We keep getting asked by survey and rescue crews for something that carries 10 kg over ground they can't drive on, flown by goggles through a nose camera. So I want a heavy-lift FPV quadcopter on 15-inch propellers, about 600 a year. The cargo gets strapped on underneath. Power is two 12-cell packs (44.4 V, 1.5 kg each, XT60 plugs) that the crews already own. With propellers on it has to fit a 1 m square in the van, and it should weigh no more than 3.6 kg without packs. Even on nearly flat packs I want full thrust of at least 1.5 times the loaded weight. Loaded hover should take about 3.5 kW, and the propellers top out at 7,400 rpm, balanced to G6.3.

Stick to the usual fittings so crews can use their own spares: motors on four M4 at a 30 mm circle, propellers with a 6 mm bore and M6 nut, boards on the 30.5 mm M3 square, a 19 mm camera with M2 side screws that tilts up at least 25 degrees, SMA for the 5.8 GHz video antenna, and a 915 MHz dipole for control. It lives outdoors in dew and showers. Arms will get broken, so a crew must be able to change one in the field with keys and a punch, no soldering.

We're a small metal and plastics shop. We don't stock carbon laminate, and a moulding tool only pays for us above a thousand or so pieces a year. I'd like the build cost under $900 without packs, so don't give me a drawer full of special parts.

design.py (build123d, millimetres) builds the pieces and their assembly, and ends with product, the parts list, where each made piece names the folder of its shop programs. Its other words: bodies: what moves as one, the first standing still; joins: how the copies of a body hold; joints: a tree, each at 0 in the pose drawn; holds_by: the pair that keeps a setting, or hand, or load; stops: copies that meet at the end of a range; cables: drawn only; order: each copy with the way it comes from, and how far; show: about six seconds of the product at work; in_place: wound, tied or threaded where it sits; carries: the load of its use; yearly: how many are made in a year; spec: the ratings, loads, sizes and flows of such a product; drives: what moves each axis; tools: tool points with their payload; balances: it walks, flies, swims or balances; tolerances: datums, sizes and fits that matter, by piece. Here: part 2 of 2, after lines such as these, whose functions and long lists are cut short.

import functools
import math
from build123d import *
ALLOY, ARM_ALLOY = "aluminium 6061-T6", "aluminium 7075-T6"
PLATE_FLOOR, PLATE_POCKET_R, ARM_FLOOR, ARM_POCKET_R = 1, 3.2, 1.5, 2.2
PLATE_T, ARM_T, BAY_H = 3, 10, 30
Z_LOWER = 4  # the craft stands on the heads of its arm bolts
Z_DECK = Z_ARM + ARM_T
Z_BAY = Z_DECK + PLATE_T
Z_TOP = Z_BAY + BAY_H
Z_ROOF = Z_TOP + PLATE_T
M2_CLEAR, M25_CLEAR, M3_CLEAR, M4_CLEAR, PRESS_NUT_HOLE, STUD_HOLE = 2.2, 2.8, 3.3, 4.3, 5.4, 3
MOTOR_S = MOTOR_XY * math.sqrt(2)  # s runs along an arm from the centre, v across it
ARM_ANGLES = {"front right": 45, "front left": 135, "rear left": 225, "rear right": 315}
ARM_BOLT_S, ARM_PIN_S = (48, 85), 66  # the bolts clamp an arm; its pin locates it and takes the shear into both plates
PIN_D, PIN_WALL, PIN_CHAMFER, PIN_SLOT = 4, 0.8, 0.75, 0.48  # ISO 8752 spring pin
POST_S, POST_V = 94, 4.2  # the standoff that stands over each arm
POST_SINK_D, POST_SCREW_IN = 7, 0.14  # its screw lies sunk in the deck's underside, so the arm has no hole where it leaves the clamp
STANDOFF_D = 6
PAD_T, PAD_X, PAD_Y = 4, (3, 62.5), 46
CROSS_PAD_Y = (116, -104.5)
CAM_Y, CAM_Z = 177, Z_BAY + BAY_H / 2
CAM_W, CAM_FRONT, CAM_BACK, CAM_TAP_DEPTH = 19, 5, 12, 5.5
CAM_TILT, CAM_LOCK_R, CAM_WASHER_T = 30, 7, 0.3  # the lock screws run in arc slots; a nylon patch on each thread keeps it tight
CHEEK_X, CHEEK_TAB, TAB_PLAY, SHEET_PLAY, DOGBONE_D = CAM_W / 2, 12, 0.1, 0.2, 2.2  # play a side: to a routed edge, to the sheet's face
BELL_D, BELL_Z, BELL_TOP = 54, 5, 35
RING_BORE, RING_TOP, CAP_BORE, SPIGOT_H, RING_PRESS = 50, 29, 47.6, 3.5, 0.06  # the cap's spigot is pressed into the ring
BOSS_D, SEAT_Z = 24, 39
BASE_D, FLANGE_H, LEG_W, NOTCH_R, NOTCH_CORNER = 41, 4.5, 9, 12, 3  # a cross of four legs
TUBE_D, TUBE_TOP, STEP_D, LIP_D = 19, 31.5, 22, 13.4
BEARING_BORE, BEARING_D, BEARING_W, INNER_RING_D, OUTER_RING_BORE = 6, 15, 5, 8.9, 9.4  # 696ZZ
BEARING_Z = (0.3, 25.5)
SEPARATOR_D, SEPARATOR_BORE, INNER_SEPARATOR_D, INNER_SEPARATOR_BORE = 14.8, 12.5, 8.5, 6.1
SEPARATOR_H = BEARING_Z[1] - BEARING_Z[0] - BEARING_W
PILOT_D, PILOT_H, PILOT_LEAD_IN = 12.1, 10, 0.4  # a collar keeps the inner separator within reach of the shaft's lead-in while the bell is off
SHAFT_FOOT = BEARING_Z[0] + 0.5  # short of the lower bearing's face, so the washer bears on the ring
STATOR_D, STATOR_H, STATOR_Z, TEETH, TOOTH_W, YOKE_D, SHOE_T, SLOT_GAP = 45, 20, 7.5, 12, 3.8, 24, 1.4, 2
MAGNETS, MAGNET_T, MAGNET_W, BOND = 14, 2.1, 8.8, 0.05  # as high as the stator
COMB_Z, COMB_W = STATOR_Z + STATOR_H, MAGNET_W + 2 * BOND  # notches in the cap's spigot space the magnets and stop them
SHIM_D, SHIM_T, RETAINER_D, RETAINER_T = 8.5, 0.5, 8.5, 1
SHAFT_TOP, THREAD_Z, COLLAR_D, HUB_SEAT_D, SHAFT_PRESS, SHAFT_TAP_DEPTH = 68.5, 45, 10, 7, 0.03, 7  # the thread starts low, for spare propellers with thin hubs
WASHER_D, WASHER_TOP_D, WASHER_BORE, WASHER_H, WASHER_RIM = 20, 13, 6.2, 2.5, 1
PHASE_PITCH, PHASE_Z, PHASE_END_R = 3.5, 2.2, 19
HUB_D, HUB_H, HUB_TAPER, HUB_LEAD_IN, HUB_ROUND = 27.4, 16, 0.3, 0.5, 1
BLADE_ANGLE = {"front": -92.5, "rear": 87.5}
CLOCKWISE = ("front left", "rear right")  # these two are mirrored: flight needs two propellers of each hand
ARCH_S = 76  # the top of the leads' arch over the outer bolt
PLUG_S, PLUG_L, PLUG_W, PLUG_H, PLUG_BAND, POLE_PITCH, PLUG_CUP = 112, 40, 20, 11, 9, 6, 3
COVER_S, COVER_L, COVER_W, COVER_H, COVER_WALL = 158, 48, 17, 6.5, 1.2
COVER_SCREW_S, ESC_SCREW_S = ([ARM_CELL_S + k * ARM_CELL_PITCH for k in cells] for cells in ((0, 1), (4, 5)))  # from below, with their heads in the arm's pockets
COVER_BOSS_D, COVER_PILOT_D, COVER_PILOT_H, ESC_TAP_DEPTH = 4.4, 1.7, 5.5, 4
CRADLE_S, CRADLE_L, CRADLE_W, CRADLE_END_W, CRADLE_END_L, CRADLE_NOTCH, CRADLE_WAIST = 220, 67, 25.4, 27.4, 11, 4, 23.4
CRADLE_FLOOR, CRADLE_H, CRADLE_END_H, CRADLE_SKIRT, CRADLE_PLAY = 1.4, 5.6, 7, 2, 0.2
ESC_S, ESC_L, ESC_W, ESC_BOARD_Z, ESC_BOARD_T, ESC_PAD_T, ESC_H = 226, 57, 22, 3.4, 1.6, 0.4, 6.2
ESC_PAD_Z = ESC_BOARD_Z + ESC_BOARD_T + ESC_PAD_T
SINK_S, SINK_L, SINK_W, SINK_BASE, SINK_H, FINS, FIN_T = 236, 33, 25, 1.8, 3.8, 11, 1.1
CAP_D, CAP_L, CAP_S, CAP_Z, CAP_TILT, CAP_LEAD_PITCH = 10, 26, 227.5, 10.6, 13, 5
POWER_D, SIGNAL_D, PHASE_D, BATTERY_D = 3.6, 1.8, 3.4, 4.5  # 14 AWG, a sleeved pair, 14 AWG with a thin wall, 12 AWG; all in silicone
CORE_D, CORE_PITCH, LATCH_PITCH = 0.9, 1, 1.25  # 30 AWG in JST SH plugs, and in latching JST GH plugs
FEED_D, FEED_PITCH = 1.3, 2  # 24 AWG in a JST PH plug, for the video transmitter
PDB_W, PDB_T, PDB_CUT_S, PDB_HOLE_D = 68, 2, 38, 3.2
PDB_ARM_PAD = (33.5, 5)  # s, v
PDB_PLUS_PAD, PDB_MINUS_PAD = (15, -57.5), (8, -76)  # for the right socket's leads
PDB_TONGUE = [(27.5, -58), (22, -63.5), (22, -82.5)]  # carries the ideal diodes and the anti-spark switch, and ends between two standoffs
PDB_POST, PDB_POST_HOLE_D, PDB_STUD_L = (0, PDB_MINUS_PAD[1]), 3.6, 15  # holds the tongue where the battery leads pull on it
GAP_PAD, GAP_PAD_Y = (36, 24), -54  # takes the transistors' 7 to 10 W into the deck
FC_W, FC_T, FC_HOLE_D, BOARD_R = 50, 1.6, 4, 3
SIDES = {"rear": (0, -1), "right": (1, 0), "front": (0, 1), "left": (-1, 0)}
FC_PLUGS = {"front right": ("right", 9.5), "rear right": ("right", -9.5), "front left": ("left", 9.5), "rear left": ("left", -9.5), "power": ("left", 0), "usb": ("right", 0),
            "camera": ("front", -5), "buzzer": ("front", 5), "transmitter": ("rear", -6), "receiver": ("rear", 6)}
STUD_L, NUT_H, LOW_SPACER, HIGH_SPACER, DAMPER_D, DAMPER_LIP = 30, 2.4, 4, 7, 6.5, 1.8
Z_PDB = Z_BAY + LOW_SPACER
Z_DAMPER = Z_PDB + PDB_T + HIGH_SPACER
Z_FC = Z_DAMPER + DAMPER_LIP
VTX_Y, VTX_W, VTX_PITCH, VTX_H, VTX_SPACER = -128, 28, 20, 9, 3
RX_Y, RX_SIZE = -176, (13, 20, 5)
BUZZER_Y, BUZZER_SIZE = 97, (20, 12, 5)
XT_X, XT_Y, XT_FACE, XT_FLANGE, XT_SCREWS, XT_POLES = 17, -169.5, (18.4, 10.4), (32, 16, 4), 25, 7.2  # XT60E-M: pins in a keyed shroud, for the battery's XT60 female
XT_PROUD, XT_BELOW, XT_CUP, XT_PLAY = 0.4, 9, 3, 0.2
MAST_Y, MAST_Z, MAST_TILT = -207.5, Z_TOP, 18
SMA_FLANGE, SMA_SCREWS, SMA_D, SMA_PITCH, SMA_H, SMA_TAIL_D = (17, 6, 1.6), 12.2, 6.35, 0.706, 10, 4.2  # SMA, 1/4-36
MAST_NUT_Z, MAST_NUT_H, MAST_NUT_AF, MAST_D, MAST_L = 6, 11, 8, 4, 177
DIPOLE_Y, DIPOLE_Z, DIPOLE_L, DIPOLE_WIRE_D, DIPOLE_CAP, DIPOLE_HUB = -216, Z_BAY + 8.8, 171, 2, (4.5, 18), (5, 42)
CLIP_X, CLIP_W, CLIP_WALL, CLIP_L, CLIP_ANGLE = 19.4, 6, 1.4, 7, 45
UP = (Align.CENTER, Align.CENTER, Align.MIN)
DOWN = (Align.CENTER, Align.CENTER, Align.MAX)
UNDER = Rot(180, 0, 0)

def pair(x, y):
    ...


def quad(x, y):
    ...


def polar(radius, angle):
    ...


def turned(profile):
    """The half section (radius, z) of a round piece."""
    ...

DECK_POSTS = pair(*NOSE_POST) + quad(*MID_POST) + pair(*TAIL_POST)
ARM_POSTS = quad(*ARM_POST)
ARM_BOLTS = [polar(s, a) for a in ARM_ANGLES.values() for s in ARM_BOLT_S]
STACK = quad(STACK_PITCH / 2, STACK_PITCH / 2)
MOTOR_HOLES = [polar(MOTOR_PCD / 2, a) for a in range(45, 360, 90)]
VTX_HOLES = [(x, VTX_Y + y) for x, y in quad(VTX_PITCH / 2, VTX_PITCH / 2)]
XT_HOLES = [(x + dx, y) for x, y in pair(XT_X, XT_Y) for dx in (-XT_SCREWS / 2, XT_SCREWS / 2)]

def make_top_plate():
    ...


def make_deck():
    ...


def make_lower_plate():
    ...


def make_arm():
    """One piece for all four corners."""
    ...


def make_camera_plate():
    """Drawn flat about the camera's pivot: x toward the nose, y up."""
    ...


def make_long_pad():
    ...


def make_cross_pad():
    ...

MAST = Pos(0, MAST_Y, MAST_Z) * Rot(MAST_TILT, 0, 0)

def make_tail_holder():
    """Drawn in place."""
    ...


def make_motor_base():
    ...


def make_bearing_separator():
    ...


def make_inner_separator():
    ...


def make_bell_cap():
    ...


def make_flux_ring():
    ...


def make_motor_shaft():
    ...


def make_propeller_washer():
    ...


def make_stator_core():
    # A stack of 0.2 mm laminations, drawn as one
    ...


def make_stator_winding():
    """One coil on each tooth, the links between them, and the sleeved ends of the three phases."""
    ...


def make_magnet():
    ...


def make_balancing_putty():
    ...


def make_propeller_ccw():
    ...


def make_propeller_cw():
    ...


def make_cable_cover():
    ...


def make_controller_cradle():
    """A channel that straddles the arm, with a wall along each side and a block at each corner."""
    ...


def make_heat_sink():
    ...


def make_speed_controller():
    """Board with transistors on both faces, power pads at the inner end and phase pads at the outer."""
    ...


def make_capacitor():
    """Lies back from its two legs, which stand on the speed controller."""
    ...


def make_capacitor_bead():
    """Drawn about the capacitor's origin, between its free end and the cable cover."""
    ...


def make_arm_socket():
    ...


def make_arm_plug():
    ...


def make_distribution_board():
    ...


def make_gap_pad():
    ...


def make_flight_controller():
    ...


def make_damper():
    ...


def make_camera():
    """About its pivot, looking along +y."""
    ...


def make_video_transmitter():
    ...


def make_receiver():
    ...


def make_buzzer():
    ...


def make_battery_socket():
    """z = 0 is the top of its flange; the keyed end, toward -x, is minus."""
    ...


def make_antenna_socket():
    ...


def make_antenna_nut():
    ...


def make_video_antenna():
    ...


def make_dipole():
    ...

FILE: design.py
# ======================================================================== Standard parts
def ring(outside, bore, height):
    with BuildPart() as part:
        Cylinder(outside / 2, height, align=UP)
        Hole(bore / 2)
    return part.part


def screw(d, length, head_d, head_h, crown, key=None):
    """crown: the head's outline, in shares of its radius and height. Without a key it has a cross recess."""
    with BuildPart() as part:
        head = [(r * head_d / 2, h * head_h, corner * head_d) for r, h, corner in crown]
        revolve(turned([(0, -length), (0.38 * d, -length), (d / 2, 0.12 * d - length), (d / 2, 0), (head_d / 2, 0), *head, (0, head_h)]), Axis.Z)
        with BuildSketch(Plane.XY.offset(head_h)):
            if key:
                RegularPolygon(key / 2, 6, major_radius=False)
            else:
                with PolarLocations(0, 2, angular_range=180):
                    Rectangle(d, d / 4)
        extrude(amount=-0.6 * head_h, mode=Mode.SUBTRACT)
    return part.part


def nut(d, flats, height, collar=0):
    with BuildPart() as part:
        with BuildSketch():
            RegularPolygon(flats / 2, 6, major_radius=False)
        extrude(amount=height)
        if collar:
            with Locations((0, 0, height)):
                Cone(0.47 * flats, 0.4 * flats, collar, align=UP)
        Hole(d / 2)
    return part.part


def make_press_nut():
    with BuildPart() as part:
        Cylinder(3.95, 2, align=UP)
        Cylinder(PRESS_NUT_HOLE / 2, 0.9, align=DOWN)
        Hole(2)
    return part.part


def clinch_stud(length):
    """Its head lies flush in the sheet, at z = 0."""
    with BuildPart() as stud:
        Cylinder(STUD_HOLE / 2, length, align=UP)
        chamfer(stud.edges().sort_by(Axis.Z)[-1], 0.35)
    return stud.part


def make_spring_pin():
    """Hangs from z = 0, its slot toward -y."""
    with BuildPart() as pin:
        Cylinder(PIN_D / 2, Z_BAY - Z_LOWER, align=DOWN)
        chamfer(pin.edges().filter_by(GeomType.CIRCLE), PIN_CHAMFER, PIN_WALL / 2)
        Hole(PIN_D / 2 - PIN_WALL)
        Box(PIN_SLOT, PIN_D, Z_BAY - Z_LOWER, align=(Align.CENTER, Align.MAX, Align.MAX), mode=Mode.SUBTRACT)
    return pin.part


BUTTON_HEADS = {2.5: (4.7, 1.4, 1.5), 3: (5.7, 1.65, 2), 4: (7.6, 2.2, 2.5)}  # ISO 7380: head diameter, height, key
CAP_HEADS = {2: (3.8, 2, 1.5), 4: (7, 4, 3)}  # ISO 4762
PAN_HEADS = {2.2: (4.2, 1.8)}  # ISO 7049
SUNK_HEADS = {3: (6.72, 1.86, 2)}  # ISO 10642


def button_screw(d, length):
    head_d, head_h, key = BUTTON_HEADS[d]
    return screw(d, length, head_d, head_h, [(1, 0.15, 0), (0.8, 0.7, 0.3), (0.44, 1, 0)], key)


def cap_screw(d, length):
    head_d, head_h, key = CAP_HEADS[d]
    return screw(d, length, head_d, head_h, [(1, 0.9, 0), (0.92, 1, 0)], key)


def sunk_screw(d, length):
    """Hangs from the top of its head."""
    head_d, head_h, key = SUNK_HEADS[d]
    with BuildPart() as part:
        revolve(turned([(0, -length), (0.38 * d, -length), (d / 2, 0.12 * d - length), (d / 2, -head_h), (head_d / 2, 0), (0, 0)]), Axis.Z)
        with BuildSketch():
            RegularPolygon(key / 2, 6, major_radius=False)
        extrude(amount=-0.6 * head_h, mode=Mode.SUBTRACT)
    return part.part


def pan_screw(d, length):
    return screw(d, length, *PAN_HEADS[d], [(1, 0.7, 0.15), (0.57, 1, 0)])


# ======================================================================== Places
ARMS = [Pos(0, 0, Z_DECK) * Rot(0, 0, angle) for angle in ARM_ANGLES.values()]
MOTORS = [arm * Pos(MOTOR_S, 0, 0) for arm in ARMS]
PROPS = {name: Pos(*polar(MOTOR_S, angle), Z_DECK + SEAT_Z) * Rot(0, 0, BLADE_ANGLE[name.split()[0]]) for name, angle in ARM_ANGLES.items()}
CAMERA = Pos(0, CAM_Y, CAM_Z)
CAMERA_SCREWS = [CAMERA * Pos(side * (CHEEK_X + PLATE_T), y, 0) * Rot(0, side * 90, 0) for y in (0, -CAM_LOCK_R) for side in (1, -1)]

if __name__ == "__main__":
    arm, standoff, press_nut, stud, spring_pin = make_arm(), ring(STANDOFF_D, 3, BAY_H), make_press_nut(), clinch_stud(STUD_L), make_spring_pin()
    camera_plate, long_pad, cross_pad = make_camera_plate(), make_long_pad(), make_cross_pad()
    base, separator, core, winding = make_motor_base(), make_bearing_separator(), make_stator_core(), make_stator_winding()
    inner_separator, putty, bead = make_inner_separator(), make_balancing_putty(), make_capacitor_bead()
    cap, flux_ring, shaft, magnet = make_bell_cap(), make_flux_ring(), make_motor_shaft(), make_magnet()
    outer_ring, inner_ring = ring(BEARING_D, OUTER_RING_BORE, BEARING_W), ring(INNER_RING_D, BEARING_BORE, BEARING_W)
    shim, retainer = ring(SHIM_D, BEARING_BORE + 0.1, SHIM_T), ring(RETAINER_D, 3.2, RETAINER_T)
    prop_ccw, prop_cw, prop_washer, prop_nut = make_propeller_ccw(), make_propeller_cw(), make_propeller_washer(), nut(6, 10, 5.2, 1.8)
    cover, cradle, esc, sink, capacitor = make_cable_cover(), make_controller_cradle(), make_speed_controller(), make_heat_sink(), make_capacitor()
    arm_socket, arm_plug, battery_socket, damper = make_arm_socket(), make_arm_plug(), make_battery_socket(), make_damper()
    low_spacer, high_spacer, vtx_spacer = ring(6, 3.2, LOW_SPACER), nut(3, 5.5, HIGH_SPACER), ring(4, 2.2, VTX_SPACER)
    stack_locknut = nut(3, 5.5, NUT_H, 1.6)
    m25x6, m3x6, m3x8, m4x14 = (button_screw(*size) for size in ((2.5, 6), (3, 6), (3, 8), (4, 14)))
    m2x8, m4x18, post_screw = cap_screw(2, 8), cap_screw(4, 18), sunk_screw(3, 8)
    flange_screw, cover_screw, camera_washer = pan_screw(2.2, 9.5), pan_screw(2.2, 6.5), ring(5, M2_CLEAR, CAM_WASHER_T)
    assembly = Compound(children=[
        Pos(0, 0, Z_DECK) * make_deck(),  # Deck-1
        Pos(0, 0, Z_LOWER) * make_lower_plate(),  # Lower plate-1
        Pos(0, 0, Z_TOP) * make_top_plate(),  # Top plate-1
        *[at * Pos(0, 0, -ARM_T) * arm for at in ARMS],  # Arm
        *[Pos(*p, Z_BAY) * press_nut for p in ARM_BOLTS],  # Press nut
        *[Pos(*p, Z_LOWER) * UNDER * m4x18 for p in ARM_BOLTS],  # Arm bolt, thread lock
        *[at * Pos(ARM_PIN_S, 0, PLATE_T) * Rot(0, 0, 90) * spring_pin for at in ARMS],  # Arm pin
        *[Pos(*p, Z_BAY) * standoff for p in DECK_POSTS + ARM_POSTS],  # Standoff
        *[Pos(*p, Z_DECK) * UNDER * m3x8 for p in DECK_POSTS],  # Deck screw, thread lock
        *[Pos(*p, Z_DECK + POST_SCREW_IN) * UNDER * post_screw for p in ARM_POSTS],  # Sunk screw, thread lock
        *[Pos(*p, Z_ROOF) * m3x8 for p in DECK_POSTS + ARM_POSTS],  # Top screw, thread lock
        *[Pos(side * x, y, Z_ROOF) * Rot(0, 0, turn + 90 - side * 90) * long_pad for x, turn in zip(PAD_X, (0, 180)) for side in (1, -1) for y in (PAD_Y, -PAD_Y)],  # Long pad
        *[Pos(0, y, Z_ROOF) * Rot(0, 0, turn) * cross_pad for y, turn in zip(CROSS_PAD_Y, (0, 180))],  # Cross pad
        *[CAMERA * Plane.YZ.offset(x).location * camera_plate for x in (CHEEK_X, -CHEEK_X - PLATE_T)],  # Camera plate
        CAMERA * make_camera(),  # Camera-1
        *[at * camera_washer for at in CAMERA_SCREWS],  # Camera washer
        *[at * Pos(0, 0, CAM_WASHER_T) * m2x8 for at in CAMERA_SCREWS],  # Camera screw, nylon patch
        *[at * base for at in MOTORS],  # Motor base
        *[at * Pos(*p, -ARM_T) * UNDER * m4x14 for at in MOTORS for p in MOTOR_HOLES],  # Motor screw, thread lock
        *[at * Pos(0, 0, z) * outer_ring for at in MOTORS for z in BEARING_Z],  # Bearing outer ring
        *[at * Pos(0, 0, z) * inner_ring for at in MOTORS for z in BEARING_Z],  # Bearing inner ring
        *[at * Pos(0, 0, BEARING_Z[0] + BEARING_W) * separator for at in MOTORS],  # Bearing separator
        *[at * Pos(0, 0, BEARING_Z[0] + BEARING_W) * inner_separator for at in MOTORS],  # Inner separator
        *[at * core for at in MOTORS],  # Stator core
        *[at * winding for at in MOTORS],  # Stator winding
        *[at * cap for at in MOTORS],  # Bell cap
        *[at * flux_ring for at in MOTORS],  # Rotor flux ring
        *[at * Rot(0, 0, k * 360 / MAGNETS) * magnet for at in MOTORS for k in range(MAGNETS)],  # Rotor magnet
        *[at * putty for at in MOTORS],  # Balancing putty
        *[at * shaft for at in MOTORS],  # Motor shaft
        *[at * Pos(0, 0, BEARING_Z[1] + BEARING_W) * shim for at in MOTORS],  # Shaft shim
        *[at * Pos(0, 0, BEARING_Z[0] - RETAINER_T) * retainer for at in MOTORS],  # Retaining washer
        *[at * Pos(0, 0, BEARING_Z[0] - RETAINER_T) * UNDER * m3x6 for at in MOTORS],  # Retaining screw, thread lock
        *[at * prop_ccw for name, at in PROPS.items() if name not in CLOCKWISE],  # Propeller CCW
        *[at * prop_cw for name, at in PROPS.items() if name in CLOCKWISE],  # Propeller CW
        *[at * Pos(0, 0, HUB_H) * prop_washer for at in PROPS.values()],  # Propeller washer
        *[at * Pos(0, 0, HUB_H + WASHER_H) * prop_nut for at in PROPS.values()],  # Propeller locknut
        *[at * Pos(PLUG_S, 0, 0) * arm_socket for at in ARMS],  # Arm socket
        *[at * Pos(PLUG_S + PLUG_L, 0, 0) * Rot(0, 0, 180) * arm_plug for at in ARMS],  # Arm plug
        *[at * Pos(COVER_S, 0, 0) * cover for at in ARMS],  # Cable cover
        *[at * Pos(s, 0, -ARM_FLOOR) * UNDER * cover_screw for at in ARMS for s in COVER_SCREW_S],  # Cover screw
        *[at * Pos(CRADLE_S, 0, 0) * cradle for at in ARMS],  # Controller cradle
        *[at * Pos(ESC_S, 0, 0) * esc for at in ARMS],  # Speed controller
        *[at * Pos(s, 0, -ARM_FLOOR) * UNDER * m25x6 for at in ARMS for s in ESC_SCREW_S],  # Controller screw, thread lock
        *[at * Pos(SINK_S, 0, ESC_H) * sink for at in ARMS],  # Heat sink
        *[at * Pos(CAP_S, 0, 0) * capacitor for at in ARMS],  # Capacitor
        *[at * Pos(CAP_S, 0, 0) * bead for at in ARMS],  # Capacitor bead
        *[Pos(*p, Z_DECK) * stud for p in STACK],  # Stack stud
        Pos(*PDB_POST, Z_DECK) * clinch_stud(PDB_STUD_L),  # Tongue stud-1
        *[Pos(*p, Z_BAY) * low_spacer for p in [*STACK, PDB_POST]],  # Low spacer
        Pos(0, GAP_PAD_Y, Z_BAY) * make_gap_pad(),  # Gap pad-1
        Pos(0, 0, Z_PDB) * make_distribution_board(),  # Distribution board-1
        *[Pos(*p, Z_PDB + PDB_T) * high_spacer for p in STACK],  # High spacer
        *[Pos(*p, Z_DAMPER) * damper for p in STACK],  # Damper
        Pos(0, 0, Z_FC) * make_flight_controller(),  # Flight controller-1
        *[Pos(*p, Z_FC + FC_T + DAMPER_LIP) * stack_locknut for p in STACK],  # Stack locknut
        Pos(*PDB_POST, Z_PDB + PDB_T) * stack_locknut,  # Tongue locknut-1
        *[Pos(*p, Z_BAY) * vtx_spacer for p in VTX_HOLES],  # Transmitter spacer
        Pos(0, VTX_Y, Z_BAY + VTX_SPACER) * make_video_transmitter(),  # Video transmitter-1
        *[Pos(*p, Z_BAY - PLATE_FLOOR) * UNDER * m2x8 for p in VTX_HOLES],  # Transmitter screw, thread lock
        Pos(0, RX_Y, Z_BAY) * make_receiver(),  # Receiver-1
        Pos(0, BUZZER_Y, Z_BAY) * make_buzzer(),  # Buzzer-1
        *[Pos(*p, Z_TOP) * Rot(0, 0, turn) * battery_socket for p, turn in zip(pair(XT_X, XT_Y), (0, 180))],  # Battery socket
        *[Pos(*p, Z_ROOF) * m25x6 for p in XT_HOLES],  # Socket screw, thread lock
        make_tail_holder(),  # Tail holder-1
        MAST * make_antenna_socket(),  # Antenna socket-1
        *[MAST * Pos(*p, SMA_FLANGE[2]) * flange_screw for p in pair(SMA_SCREWS / 2, 0)],  # Flange screw
        MAST * make_antenna_nut(),  # Antenna nut-1
        MAST * make_video_antenna(),  # Video antenna-1
        Pos(0, DIPOLE_Y, DIPOLE_Z) * make_dipole(),  # Dipole-1
    ])


# ======================================================================== Wiring
def point(x, y, z, way, body="frame"):
    return [body, [round(x, 2), round(y, 2), round(z, 2)], [round(w, 3) for w in way]]


def on_arm(angle, s, v, h, way=(1, 0, 0)):
    """A cable point s along an arm, v across it and h above it."""
    (c, n) = polar(1, angle)
    return point(s * c - v * n, s * n + v * c, Z_DECK + h, (way[0] * c - way[1] * n, way[0] * n + way[1] * c, way[2]))


def controller_plug(name):
    """Where a lead leaves its socket on the flight controller."""
    edge, along = FC_PLUGS[name]
    ox, oy = SIDES[edge]
    reach = FC_W / 2 - 1
    return point(ox * reach + abs(oy) * along, oy * reach + abs(ox) * along, Z_FC + FC_T + 1.5, (ox, oy, 0))


def cable(d, colour, *through):
    return {"d": d, "finish": colour, "through": list(through)}


def ribbon(colours, *through, d=CORE_D, pitch=CORE_PITCH):
    """Thin cores side by side, at the pitch of their plug."""
    def beside(body, at, way, by):
        across = Vector(way[1], -way[0], 0).normalized() if way[0] or way[1] else Vector(0, 1, 0)
        return point(*(Vector(at) + across * by), way, body)

    return [cable(d, colour, *[beside(*p, (k - (len(colours) - 1) / 2) * pitch) for p in through]) for k, colour in enumerate(colours)]


RED, BLACK = "#d8181c rubber", "black rubber"


def arm_cables(k, name, angle):
    past = -4.4 if k % 2 == 0 else 4.4  # the leads pass outboard of the arm's standoff
    pole, pad, board = PLUG_H / 2, Z_PDB + PDB_T + POWER_D / 2 - Z_DECK, ESC_PAD_Z
    leads = []
    for side, d, colour in ((-1, POWER_D, RED), (1, POWER_D, BLACK), (0, SIGNAL_D, BLACK)):
        start, lift = (on_arm(angle, PDB_ARM_PAD[0], side * PDB_ARM_PAD[1], pad), 0) if side else (controller_plug(name), 3)  # all three bridge the outer bolt and its nut
        leads.append(cable(d, colour, start, on_arm(angle, ARCH_S, past * 0.7 + side * 3.8, 10.5 + lift, (1, past / 60, -0.1)), on_arm(angle, POST_S, past + side * 3, pole + 2.5 + lift, (1, 0, -0.12)),
                           on_arm(angle, PLUG_S + PLUG_CUP, side * POLE_PITCH, pole)))
        v, h = (side * 5.35, d / 2 + 0.1) if side else (3.25, 4.3)  # under the cover, the signal lead passes the bosses above the black one
        leads.append(cable(d, colour, on_arm(angle, PLUG_S + PLUG_L - PLUG_CUP, side * POLE_PITCH, pole), on_arm(angle, COVER_S + 2, side * 5.3, 3.1, (1, 0, -0.15)),
                           *[on_arm(angle, s, v, h) for s in (COVER_SCREW_S[0] - 2, COVER_SCREW_S[1] + 2)],
                           on_arm(angle, COVER_S + COVER_L - 2, side * 5.3, 2.6), on_arm(angle, ESC_S + 2 * abs(side), side * 7.5, board + d / 2 if side else ESC_BOARD_Z + d / 2)))
    for side in (-1, 0, 1):
        leads.append(cable(PHASE_D, BLACK, on_arm(angle, ESC_S + ESC_L - 7, side * 7, board + PHASE_D / 2), on_arm(angle, ESC_S + ESC_L + 1, side * 7, board + PHASE_D / 2),
                           on_arm(angle, MOTOR_S - BELL_D / 2 - 6, side * PHASE_PITCH, PHASE_Z), on_arm(angle, MOTOR_S - PHASE_END_R, side * PHASE_PITCH, PHASE_Z)))
    return leads


def battery_cables():
    poles = sorted(x + dx for x, _ in pair(XT_X, XT_Y) for dx in (-XT_POLES / 2, XT_POLES / 2))
    lands = sorted(pair(*PDB_PLUS_PAD) + pair(*PDB_MINUS_PAD))
    cup, bend, level = Z_TOP - XT_BELOW - XT_CUP, 3.4 * BATTERY_D, Z_PDB + PDB_T + BATTERY_D / 2
    return [cable(BATTERY_D, colour, point(x, XT_Y, cup, (0, 0, -1)), point(x + (run - x) / 4, XT_Y + bend, cup - bend, ((run - x) / 25, 1, 0)), point(run, VTX_Y - 8, cup - bend + 1, (0, 1, 0)), point(run, VTX_Y + 12, cup - bend + 2, (0, 1, 0)),
                  point(pad[0], PDB_TONGUE[-1][1], level + lift, (0, 1, 0)), point(*pad, level, (0, 1, -lift / 9)))
            for x, run, pad, lift, colour in zip(poles, (-23, -17.5, 17.5, 23), lands, (2.2, 0, 0, 2.2), (RED, BLACK, BLACK, RED))]  # the plus leads bridge the board's small parts


def body_cables():
    z_vtx, z_rx, link = Z_BAY + VTX_SPACER + 3, Z_BAY + RX_SIZE[2] / 2, Z_PDB + PDB_T + 1.5
    tail, down = (MAST * Pos(0, 0, -7)).position, (0, math.sin(math.radians(MAST_TILT)), -math.cos(math.radians(MAST_TILT)))
    start, edge = controller_plug("power")[1], PDB_W / 2 - 1
    loop = (start[2] + link) / 2
    return [
        *[cable(CORE_D, colour, point(*(Vector(start) + (0, y, 0)), (-1, 0, 0)), point(-edge, y, start[2], (-1, 0, 0)), point(-edge - 5.2, y, loop, (0, 0, -1)), point(-edge, y, link, (1, 0, 0)))
          for colour, y in zip((RED, *[BLACK] * 5), (k * CORE_PITCH for k in (2.5, 1.5, 0.5, -0.5, -1.5, -2.5)))],
        *ribbon((RED, BLACK), point(edge, 0, link + 1, (1, 0, 0)), point(edge + 8, -8, link + 3, (0, -1, 0.3)), point(edge - 1, -34, link + 6, (-0.6, -1, 0)), point(10, -85, link + 6, (-0.3, -1, -0.1)), point(7, VTX_Y + VTX_W / 2, z_vtx, (0, -1, 0)),
                d=FEED_D, pitch=FEED_PITCH),
        *ribbon((RED, BLACK, BLACK), controller_plug("camera"), point(-8, 90, Z_FC + 4, (0, 1, 0)), point(-3, 135, CAM_Z - 7, (0.1, 1, 0)), point(0, CAM_Y - CAM_BACK, CAM_Z, (0, 1, 0), "camera")),
        *ribbon((RED, BLACK), controller_plug("buzzer"), point(4, BUZZER_Y - BUZZER_SIZE[1] / 2, Z_BAY + BUZZER_SIZE[2] / 2, (0, 1, 0)), pitch=LATCH_PITCH),
        *ribbon((BLACK, BLACK, BLACK), controller_plug("transmitter"), point(-3, -80, Z_FC, (0, -1, -0.2)), point(0, VTX_Y + VTX_W / 2, z_vtx, (0, -1, 0)), pitch=LATCH_PITCH),
        *ribbon((RED, BLACK, BLACK, BLACK), controller_plug("receiver"), point(5, VTX_Y - 6, Z_FC + 1, (0, -1, -0.1)), point(2, RX_Y + RX_SIZE[1] / 2, z_rx, (0, -1, 0))),
        cable(1.8, BLACK, point(*tail, down), point(-2, tail.Y + 12, tail.Z - 10, (-0.1, 1, -0.1)), point(-4, VTX_Y - VTX_W / 2, z_vtx, (0, 1, 0))),
        cable(1.2, BLACK, point(0, RX_Y - RX_SIZE[1] / 2, z_rx, (0, -1, 0)), point(0, DIPOLE_Y + 6, DIPOLE_Z, (0, -1, 0))),
    ]


# ======================================================================== Product
def copies(name, count, first=1):
    return [f"{name}-{k}" for k in range(first, first + count)]


def thread(male, d, pitch, start, end):
    return {"male": male, "d": d, "pitch": pitch, "from": list(start), "to": list(end)}


def put(names, way, travel):
    return {"put": [names] if isinstance(names, str) else names, "from": list(way), "travel": travel}


ABOVE, BELOW = (0, 0, 1), (0, 0, -1)
MAST_WAY = (0, -math.sin(math.radians(MAST_TILT)), math.cos(math.radians(MAST_TILT)))
CLIP_WAY = (0, -math.sin(math.radians(CLIP_ANGLE)), -math.cos(math.radians(CLIP_ANGLE)))
PROPELLERS = ["Propeller CCW-1", "Propeller CW-1", "Propeller CCW-2", "Propeller CW-2"]
FRAME_GREY, BLACK_PLASTIC, BLACK_PAINT, BLACK_STEEL = "dark grey anodised", "#222224 plastic", "#2c2c2e paint", "blackened steel"
PAYLOAD_KG, PEAK_THRUST = 10, 75  # the frame's design load in newtons, at each rotor
STATOR = "wound stator 4520, 12 slots, 7 turns a tooth, 250 KV, 12S, 65 A and 2.5 N m peak, sensorless"
CONNECTOR = "three-pole connector pair, 4 mm gold bullets, 80 A"
ANTENNA = "5.8 GHz mushroom antenna, 170 mm, SMA plug"

rotors, motor_joins, motor_steps = {}, [], []
for n, corner in enumerate(ARM_ANGLES, 1):
    magnets = copies("Rotor magnet", MAGNETS, (n - 1) * MAGNETS + 1)
    lower, upper = ([f"Bearing outer ring-{k}", f"Bearing inner ring-{k}"] for k in (2 * n - 1, 2 * n))
    rotors[f"{corner} rotor"] = [f"{piece}-{n}" for piece in ("Bell cap", "Rotor flux ring", "Balancing putty", "Motor shaft", "Shaft shim", "Inner separator", "Retaining washer", "Retaining screw, thread lock", "Propeller washer", "Propeller locknut")] + [PROPELLERS[n - 1], lower[1], upper[1], *magnets]
    # The outer rings and the flux ring go in with retaining compound as well, which holds them hot and cold
    motor_joins += [[lower[0], f"Motor base-{n}", "press"], [upper[0], f"Motor base-{n}", "press"], [f"Stator core-{n}", f"Motor base-{n}", "glue"],
                    [f"Motor shaft-{n}", f"Bell cap-{n}", "press"], [f"Bell cap-{n}", f"Rotor flux ring-{n}", "press"], *[[m, f"Rotor flux ring-{n}", "glue"] for m in [*magnets, f"Balancing putty-{n}"]],
                    *[[f"Arm pin-{n}", c, "press"] for c in ("Deck-1", f"Arm-{n}", "Lower plate-1")],
                    [f"Arm plug-{n}", f"Arm-{n}", "glue"], [f"Heat sink-{n}", f"Speed controller-{n}", "glue"], [f"Capacitor-{n}", f"Speed controller-{n}", "solder"],
                    [f"Capacitor bead-{n}", f"Capacitor-{n}", "glue"], [f"Capacitor bead-{n}", f"Cable cover-{n}", "glue"]]
    # Each bell is spun on its journal and balanced with putty to ISO 21940 G6.3 at 7,400 rpm, which is 1.1 g mm
    motor_steps += [
        {"group": f"bell {n}", "steps": [{"put": [f"Bell cap-{n}"]}, put(f"Motor shaft-{n}", BELOW, 45), put(f"Rotor flux ring-{n}", BELOW, 35), put(magnets, BELOW, 30),
                                         put(f"Balancing putty-{n}", BELOW, 5), put(f"Shaft shim-{n}", BELOW, 35)]},
        {"group": f"motor {n}", "steps": [{"put": [f"Motor base-{n}"]}, put(upper, BELOW, 35), put(f"Bearing separator-{n}", BELOW, 30), put(f"Inner separator-{n}", BELOW, 30),
                                          put(lower, BELOW, 10), put([f"Stator core-{n}", f"Stator winding-{n}"], ABOVE, 35),
                                          put(f"@bell {n}", ABOVE, 40), put(f"Retaining washer-{n}", BELOW, 10), put(f"Retaining screw, thread lock-{n}", BELOW, 12)]},
        put(f"@motor {n}", ABOVE, 20), put([f"Arm socket-{n}", f"Arm plug-{n}"], ABOVE, 15)]

product = {
    "name": "15-inch heavy-lift FPV quadcopter",
    "yearly": 600,
    "balances": True,
    "pieces": {
        "Deck": {"folder": "deck", "material": ALLOY, "finish": FRAME_GREY},
        "Lower plate": {"folder": "lower_plate", "material": ALLOY, "finish": FRAME_GREY},
        "Top plate": {"folder": "top_plate", "material": ALLOY, "finish": FRAME_GREY},
        "Arm": {"folder": "arm", "material": ARM_ALLOY, "finish": FRAME_GREY},
        "Camera plate": {"folder": "camera_plate", "material": ALLOY, "finish": FRAME_GREY},
        "Long pad": {"folder": "long_pad", "material": "rubber EPDM", "finish": "#3a3a3c rubber"},
        "Cross pad": {"folder": "cross_pad", "material": "rubber EPDM", "finish": "#3a3a3c rubber"},
        "Tail holder": {"folder": "tail_holder", "material": "PA12", "finish": BLACK_PLASTIC},
        "Motor base": {"folder": "motor_base", "material": "aluminium 7075-T6", "finish": "black anodised", "threads": [thread(False, 4, 0.7, (*p, 0), (*p, FLANGE_H)) for p in MOTOR_HOLES]},
        "Bearing separator": {"folder": "bearing_separator", "material": "aluminium 6061-T6", "finish": "aluminium"},
        "Inner separator": {"folder": "inner_separator", "material": "aluminium 6061-T6", "finish": "aluminium"},
        "Bell cap": {"folder": "bell_cap", "material": "aluminium 7075-T6", "finish": "black anodised"},
        "Rotor flux ring": {"folder": "flux_ring", "material": "mild steel S235", "finish": BLACK_PAINT},
        "Motor shaft": {"folder": "motor_shaft", "material": "alloy steel 42CrMo4", "finish": BLACK_STEEL,
                        "threads": [thread(True, 6, 1, (0, 0, SHAFT_TOP), (0, 0, THREAD_Z)), thread(False, 3, 0.5, (0, 0, SHAFT_FOOT), (0, 0, SHAFT_FOOT + SHAFT_TAP_DEPTH))]},
        "Propeller CCW": {"folder": "propeller_ccw", "material": "PA6-GF30", "finish": BLACK_PLASTIC},
        "Propeller CW": {"folder": "propeller_cw", "material": "PA6-GF30", "finish": BLACK_PLASTIC},
        "Propeller washer": {"folder": "propeller_washer", "material": "aluminium 6061-T6", "finish": "black anodised"},
        "Cable cover": {"folder": "cable_cover", "material": "ASA", "finish": BLACK_PLASTIC},
        "Controller cradle": {"folder": "controller_cradle", "material": "PA6-GF30", "finish": BLACK_PLASTIC},
        "Heat sink": {"folder": "heat_sink", "material": "aluminium 6063-T6", "finish": "black anodised"},
        "Distribution board": {"folder": "distribution_board", "material": "FR4", "finish": "black plastic"},
        "Flight controller": {"folder": "flight_controller", "material": "FR4", "finish": "black plastic"},
        "Stator core": {"bought": STATOR, "material": "electrical steel", "finish": "#4a6a58 paint", "grams": 105},
        "Stator winding": {"bought": STATOR, "material": "copper", "finish": "copper", "grams": 62},
        "Rotor magnet": {"bought": "arc magnet N48SH, 8.8 x 20 x 2.1", "material": "neodymium", "finish": "nickel", "grams": 2.8},
        "Balancing putty": {"bought": "two-part epoxy balancing putty, one dab", "material": "resin", "finish": "black plastic", "grams": 0.08},
        "Bearing outer ring": {"bought": "BEARING 696"},
        "Bearing inner ring": {"bought": "BEARING 696"},
        "Shaft shim": {"bought": "brass shim ring 6 x 8.5 x 0.5", "material": "brass", "finish": "brass", "grams": 0.12},
        "Retaining washer": {"bought": "hardened washer 3.2 x 8.5 x 1", "material": "steel", "finish": "zinc steel", "grams": 0.4},
        "Retaining screw, thread lock": {"bought": "ISO7380 M3x6", "finish": BLACK_STEEL},
        "Motor screw, thread lock": {"bought": "ISO7380 M4x14", "finish": BLACK_STEEL},

        "Propeller locknut": {"bought": "ISO7040 M6", "finish": BLACK_STEEL},
        "Press nut": {"bought": "CLINCH M4"},
        "Arm bolt, thread lock": {"bought": "ISO4762 M4x18", "finish": BLACK_STEEL},
        "Arm pin": {"bought": "slotted spring pin ISO 8752 4 x 16, heavy duty, 11.24 kN", "material": "spring steel", "finish": "oiled spring steel", "grams": 0.933},
        "Standoff": {"bought": "aluminium round spacer M3 x 30, threaded, outside 6", "material": "aluminium", "finish": "black anodised", "grams": 1.82, "threads": [thread(False, 3, 0.5, (0, 0, 0), (0, 0, BAY_H))]},
        "Deck screw, thread lock": {"bought": "ISO7380 M3x8", "finish": BLACK_STEEL},
        "Sunk screw, thread lock": {"bought": "ISO10642 M3x8", "finish": BLACK_STEEL},
        "Top screw, thread lock": {"bought": "ISO7380 M3x8", "finish": BLACK_STEEL},
        "Stack stud": {"bought": "STUD M3x30"},
        "Stack locknut": {"bought": "ISO10511 M3"},
        "Tongue stud": {"bought": "STUD M3x15"},
        "Tongue locknut": {"bought": "ISO10511 M3"},
        "Gap pad": {"bought": "soft insulating thermal gap pad 36 x 24 x 4.5, 3 W/(m K), self-adhesive", "material": "silicone", "finish": "black rubber", "grams": 10.5},  # drawn squeezed
        "Low spacer": {"bought": "round spacer M3 x 4, bore 3.2, outside 6, nylon", "material": "pa6", "finish": "black plastic", "grams": 0.09},
        "High spacer": {"bought": "nylon hexagon spacer M3 x 7, threaded through, 5.5 across flats", "material": "pa6", "finish": "black plastic", "grams": 0.16,
                        "threads": [thread(False, 3, 0.5, (0, 0, 0), (0, 0, HIGH_SPACER))]},
        "Transmitter spacer": {"bought": "round spacer M2 x 3, bore 2.2, outside 4, nylon", "material": "pa6", "finish": "black plastic", "grams": 0.03},
        "Damper": {"bought": "silicone damper grommet M3 for a 4 mm hole", "material": "silicone", "finish": "black rubber", "grams": 0.13},  # the locknuts squeeze it by a tenth; drawn free
        "Camera": {"bought": "FPV camera 19 mm, 1200 TVL, 5 V 0.6 W", "material": "ABS", "finish": BLACK_PLASTIC, "grams": 9,
                   "threads": [thread(False, 2, 0.4, (side * CHEEK_X, y, 0), (side * (CHEEK_X - CAM_TAP_DEPTH), y, 0)) for y in (0, -CAM_LOCK_R) for side in (1, -1)]},
        "Camera screw, nylon patch": {"bought": "ISO4762 M2x8", "finish": BLACK_STEEL},
        "Camera washer": {"bought": "ISO7089 M2", "finish": BLACK_STEEL},
        "Arm socket": {"bought": CONNECTOR, "material": "PA6", "finish": "#454547 plastic", "grams": 5},
        "Arm plug": {"bought": CONNECTOR, "material": "PA6", "finish": "#454547 plastic", "grams": 6},
        "Speed controller": {"bought": "brushless speed controller 80 A, 12S 50.4 V, sensorless, two-way DShot with telemetry, limits on current, speed, heat and rail voltage, two M2.5 nuts underneath", "material": "FR4", "finish": "black plastic", "grams": 16,
                             "threads": [thread(False, 2.5, 0.45, (s - ESC_S, 0, CRADLE_FLOOR), (s - ESC_S, 0, CRADLE_FLOOR + ESC_TAP_DEPTH)) for s in ESC_SCREW_S]},
        "Controller screw, thread lock": {"bought": "ISO7380 M2.5x6", "finish": BLACK_STEEL},
        "Cover screw": {"bought": "TAPPING 2.2x6.5", "finish": BLACK_STEEL},
        "Capacitor": {"bought": "low-ESR electrolytic capacitor 330 uF 63 V, 10 x 26", "material": "aluminium", "finish": "white plastic", "grams": 3.5},
        "Capacitor bead": {"bought": "elastic polyurethane staking adhesive, one bead", "material": "rubber", "finish": "black rubber", "grams": 0.08},
        "Video transmitter": {"bought": "5.8 GHz video transmitter 2.5 W, 10 V 1.25 A, with heat sink", "material": "aluminium", "finish": "black anodised", "grams": 16,
                              "threads": [thread(False, 2, 0.4, (*p, 0), (*p, 5)) for p in quad(VTX_PITCH / 2, VTX_PITCH / 2)]},
        "Transmitter screw, thread lock": {"bought": "ISO4762 M2x8", "finish": BLACK_STEEL},
        "Receiver": {"bought": "915 MHz control receiver, 5 V, sleeved", "material": "FR4", "finish": "black plastic", "grams": 2},
        "Buzzer": {"bought": "buzzer module 5 V, 100 dB", "material": "FR4", "finish": "black plastic", "grams": 3},
        "Battery socket": {"bought": "XT60E-M panel connector with two M2.5 nuts in its flange, 60 A, 180 A for seconds", "material": "PA6", "finish": "#f0dc28 plastic", "grams": 7,
                           "threads": [thread(False, 2.5, 0.45, (*p, 0), (*p, -XT_FLANGE[2])) for p in pair(XT_SCREWS / 2, 0)]},
        "Socket screw, thread lock": {"bought": "ISO7380 M2.5x6", "finish": BLACK_STEEL},
        "Antenna socket": {"bought": "SMA two-hole flange socket on a coaxial pigtail", "material": "brass", "finish": "brass", "grams": 4, "threads": [thread(True, SMA_D, SMA_PITCH, (0, 0, SMA_H), (0, 0, SMA_FLANGE[2] + 2))]},
        "Flange screw": {"bought": "TAPPING 2.2x9.5", "finish": "brass"},
        "Antenna nut": {"bought": ANTENNA, "material": "brass", "finish": "brass", "grams": 3, "threads": [thread(False, SMA_D, SMA_PITCH, (0, 0, MAST_NUT_Z), (0, 0, SMA_H))]},
        "Video antenna": {"bought": ANTENNA, "material": "ABS", "finish": BLACK_PLASTIC, "grams": 15},
        "Dipole": {"bought": "915 MHz T dipole antenna on a coaxial lead", "material": "TPE", "finish": BLACK_PLASTIC, "grams": 4},
    },
    "bodies": {"frame": ["Deck-1"], **rotors, "camera": ["Camera-1", *copies("Camera screw, nylon patch", 4), *copies("Camera washer", 4)]},
    "joins": [
        *motor_joins,
        *[[c, "Deck-1", "press"] for c in copies("Press nut", 8) + copies("Stack stud", 4) + ["Tongue stud-1"]],
        *[[c, "Top plate-1", "glue"] for c in copies("Long pad", 8) + copies("Cross pad", 2)],
        ["Gap pad-1", "Deck-1", "glue"], ["Receiver-1", "Deck-1", "glue"], ["Buzzer-1", "Deck-1", "glue"], ["Dipole-1", "Tail holder-1", "snap"],
    ],
    "joints": [
        *[{"name": f"{corner} rotor", "type": "hinge", "on": "frame", "moves": f"{corner} rotor", "at": [*polar(MOTOR_S, angle), Z_DECK + STATOR_Z + STATOR_H / 2], "axis": [0, 0, 1]} for corner, angle in ARM_ANGLES.items()],
        # All four screws clamp the camera through their washers, and both rear ones end its travel; one is named
        {"name": "camera tilt", "type": "hinge", "on": "frame", "moves": "camera", "at": [0, CAM_Y, CAM_Z], "axis": [1, 0, 0], "range": [0, CAM_TILT], "holds_by": ["Camera screw, nylon patch-3", "Camera plate-1"]},
    ],
    "stops": [{"joint": "camera tilt", "at": at, "between": ["Camera screw, nylon patch-3", "Camera plate-1"]} for at in (0, CAM_TILT)],
    # With 10 kg of cargo and a 3 kg battery each rotor lifts 40 N in hover, near 5,500 rpm and 1.3 N m, which is 34 A in its winding.
    # At full throttle it gives about 75 N at 7,400 rpm and 2.5 N m, or 65 A: 29.6 V of back-EMF and 3.8 V across 59 milliohm leave room for the winding's inductance and the packs' sag.
    # On empty packs (37.4 V) it still gives 66 N at 7,000 rpm. The speed below is the controller's limit, which only a motor without a propeller reaches
    "drives": [{"joint": f"{corner} rotor", "by": [f"Stator core-{n}", f"Rotor flux ring-{n}"], "rated": 1.4, "peak": 2.5, "speed": 54000, "brake": False} for n, corner in enumerate(ARM_ANGLES, 1)],
    "tools": [{"on": "Lower plate-1", "at": [0, 0, Z_LOWER], "payload_kg": PAYLOAD_KG}],
    "carries": [{"on": ["Lower plate-1"], "newtons": 9.8 * PAYLOAD_KG}],
    # Rails. Two 12S packs of 1.5 kg, one on each socket, and their straps are the user's, and are not sold with the craft.
    #   VBAT 44.4 V, 80 A in loaded hover (95 A on empty packs) and 220 A for seconds: two XT60 > four leads > an ideal diode and shunts for each socket > distribution board > each arm's connector > speed controller, 80 A
    #     The first pack charges the capacitors through 23 ohm, with 2.2 A and no spark; a switch in the common minus bridges that after 0.1 s.
    #     The diodes keep an empty socket dead, and one pack from charging the other. They block braking current too, so each speed controller is set to stop braking at 54 V; its other limits are 65 A and 9,000 rpm.
    #     The flight controller reads the current of each socket, shows their sum and the charge used, and disarms on the ground if at 30 A one socket carries all: a pack is missing, or a volt lower.
    #     The rail has a surge diode and, as on all such craft, no main fuse or hand switch: unplugging isolates. Each converter has a 1 A fuse.
    #   10 V, 2 A: 3.5 A converter on the distribution board > JST PH plug and its own lead > video transmitter, 1.25 A
    #   5 V, 1 A: converter on the distribution board > link lead > blocking diode, which keeps USB power off the battery rail > flight controller > camera, receiver, buzzer
    #   3.3 V, 0.2 A: regulator on the flight controller > processor, gyro, barometer
    # Each motor: three phase leads from its speed controller, which a signal pair from the flight controller commands, and which reports speed and heat back on it. No brakes, encoders or fans.
    # Camera > overlay chip > transmitter > pigtail > mast. Dipole > receiver > serial port. The handset's switch, or a lost link, stops the motors.
    # A signal pair's return joins the minus pole of its arm's connector. The thin leads end in JST and coaxial plugs, which are not drawn
    "cables": [*[c for k, (corner, angle) in enumerate(ARM_ANGLES.items()) for c in arm_cables(k, corner, angle)], *battery_cables(), *body_cables()],
    # Leads are soldered and plugged in as their units go in, before the covers and the top plate; they are no steps here
    "order": [
        {"put": ["Deck-1"]},
        put(copies("Press nut", 8), ABOVE, 10),
        put(copies("Stack stud", 4) + ["Tongue stud-1"], BELOW, 35),
        put(copies("Standoff", 12), ABOVE, 10),
        put(copies("Deck screw, thread lock", 8) + copies("Sunk screw, thread lock", 4), BELOW, 15),
        *[put(c, BELOW, 15) for c in copies("Arm", 4)],
        put("Lower plate-1", BELOW, 10),
        put(copies("Arm bolt, thread lock", 8), BELOW, 25),
        put(copies("Arm pin", 4), BELOW, 20),
        *motor_steps,
        put(copies("Motor screw, thread lock", 16), BELOW, 20),
        put(copies("Controller cradle", 4), ABOVE, 15),
        put(copies("Speed controller", 4), ABOVE, 15),
        put(copies("Heat sink", 4) + copies("Cable cover", 4), ABOVE, 15),
        put(copies("Controller screw, thread lock", 8) + copies("Cover screw", 8), BELOW, 18),
        put(copies("Capacitor", 4), ABOVE, 15),
        {"put": copies("Capacitor bead", 4), "in_place": "poured"},
        put(copies("Low spacer", 5) + ["Gap pad-1"], ABOVE, 30),
        put("Distribution board-1", ABOVE, 30),
        put(copies("High spacer", 4) + ["Tongue locknut-1"], ABOVE, 25),
        {"group": "controller", "steps": [{"put": ["Flight controller-1"]}, put(copies("Damper", 4), ABOVE, 8)]},
        put("@controller", ABOVE, 20),
        put(copies("Stack locknut", 4), ABOVE, 12),
        put(copies("Transmitter spacer", 4) + ["Receiver-1", "Buzzer-1"], ABOVE, 35),
        put("Video transmitter-1", ABOVE, 35),
        put(copies("Transmitter screw, thread lock", 4), BELOW, 15),
        {"group": "camera cage", "steps": [{"put": ["Camera-1"]}, put("Camera plate-1", (1, 0, 0), 10), put("Camera plate-2", (-1, 0, 0), 10),
                                           *[put([f"{piece}-{k}", f"{piece}-{k + 2}"], (side, 0, 0), 12) for piece in ("Camera washer", "Camera screw, nylon patch") for k, side in ((1, 1), (2, -1))]]},
        put("@camera cage", ABOVE, 40),
        {"group": "tail", "steps": [{"put": ["Tail holder-1"]}, put("Antenna socket-1", MAST_WAY, 15), put(copies("Flange screw", 2), MAST_WAY, 15), put("Dipole-1", CLIP_WAY, 15)]},
        put("@tail", ABOVE, 35),
        {"group": "lid", "steps": [{"put": ["Top plate-1"]}, put(copies("Battery socket", 2), BELOW, 10), put(copies("Socket screw, thread lock", 4), ABOVE, 10)]},
        put("@lid", ABOVE, 25),
        put(copies("Top screw, thread lock", 12), ABOVE, 12),
        put(copies("Long pad", 8) + copies("Cross pad", 2), ABOVE, 10),
        put(["Antenna nut-1", "Video antenna-1"], MAST_WAY, 12),
        put(PROPELLERS, ABOVE, 35),  # each balanced by itself, to G6.3
        put(copies("Propeller washer", 4), ABOVE, 20),
        put(copies("Propeller locknut", 4), ABOVE, 15),
    ],
    "show": [
        {"move": {"camera tilt": CAM_TILT}, "seconds": 1},
        {"move": {f"{corner} rotor": -360 if corner in CLOCKWISE else 360 for corner in ARM_ANGLES}, "seconds": 1.5},
        {"move": {f"{corner} rotor": -2520 if corner in CLOCKWISE else 2520 for corner in ARM_ANGLES}, "seconds": 3, "steady": True},
        {"move": {"camera tilt": 0}, "seconds": 0.8},
    ],
    "spec": {"grams": 2800, "volts": 44.4, "watts": 3500, "rpm": 7400, "use": "outdoor",
             "mates": [["Arm-1", "PCD 30"], ["Motor shaft-1", "M6"], ["Deck-1", "holes 30.5"]],
             "loads": [{"on": f"Motor base-{n}", "newtons": PEAK_THRUST, "way": [0, 0, 1]} for n in range(1, 5)]},
    "tolerances": {
        "Motor shaft": {"general": "ISO 2768-fH", "features": [{"at": [BEARING_BORE / 2, 0, BEARING_Z[1]], "size": "js5", "ra": 0.4}, {"at": [HUB_SEAT_D / 2, 0, BELL_TOP], "size": "js5", "ra": 0.8}]},
        "Bell cap": {"general": "ISO 2768-fH", "features": [{"at": [RING_BORE / 2, 0, (COMB_Z + RING_TOP) / 2], "size": "js6"}, {"at": [HUB_SEAT_D / 2, 0, BELL_TOP], "size": "H7"}]},
        "Rotor flux ring": {"general": "ISO 2768-fH", "features": [{"at": [RING_BORE / 2, 0, COMB_Z], "size": "JS6"}]},
        **{name: {"datums": [[r, 0, 0]], "features": [{"at": [r, 0, SEPARATOR_H], "place": 0.02}]}
           for name, r in (("Bearing separator", (SEPARATOR_D + SEPARATOR_BORE) / 4), ("Inner separator", (INNER_SEPARATOR_D + INNER_SEPARATOR_BORE) / 4 + PILOT_LEAD_IN / 2))},
        "Motor base": {"general": "ISO 2768-fH", "features": [{"at": [BEARING_D / 2, 0, BEARING_Z[1]], "size": "JS6", "position": 0.02, "ra": 0.8}, {"at": [TUBE_D / 2, 0, STATOR_Z + STATOR_H / 2], "size": "js7"}]},
    },
}
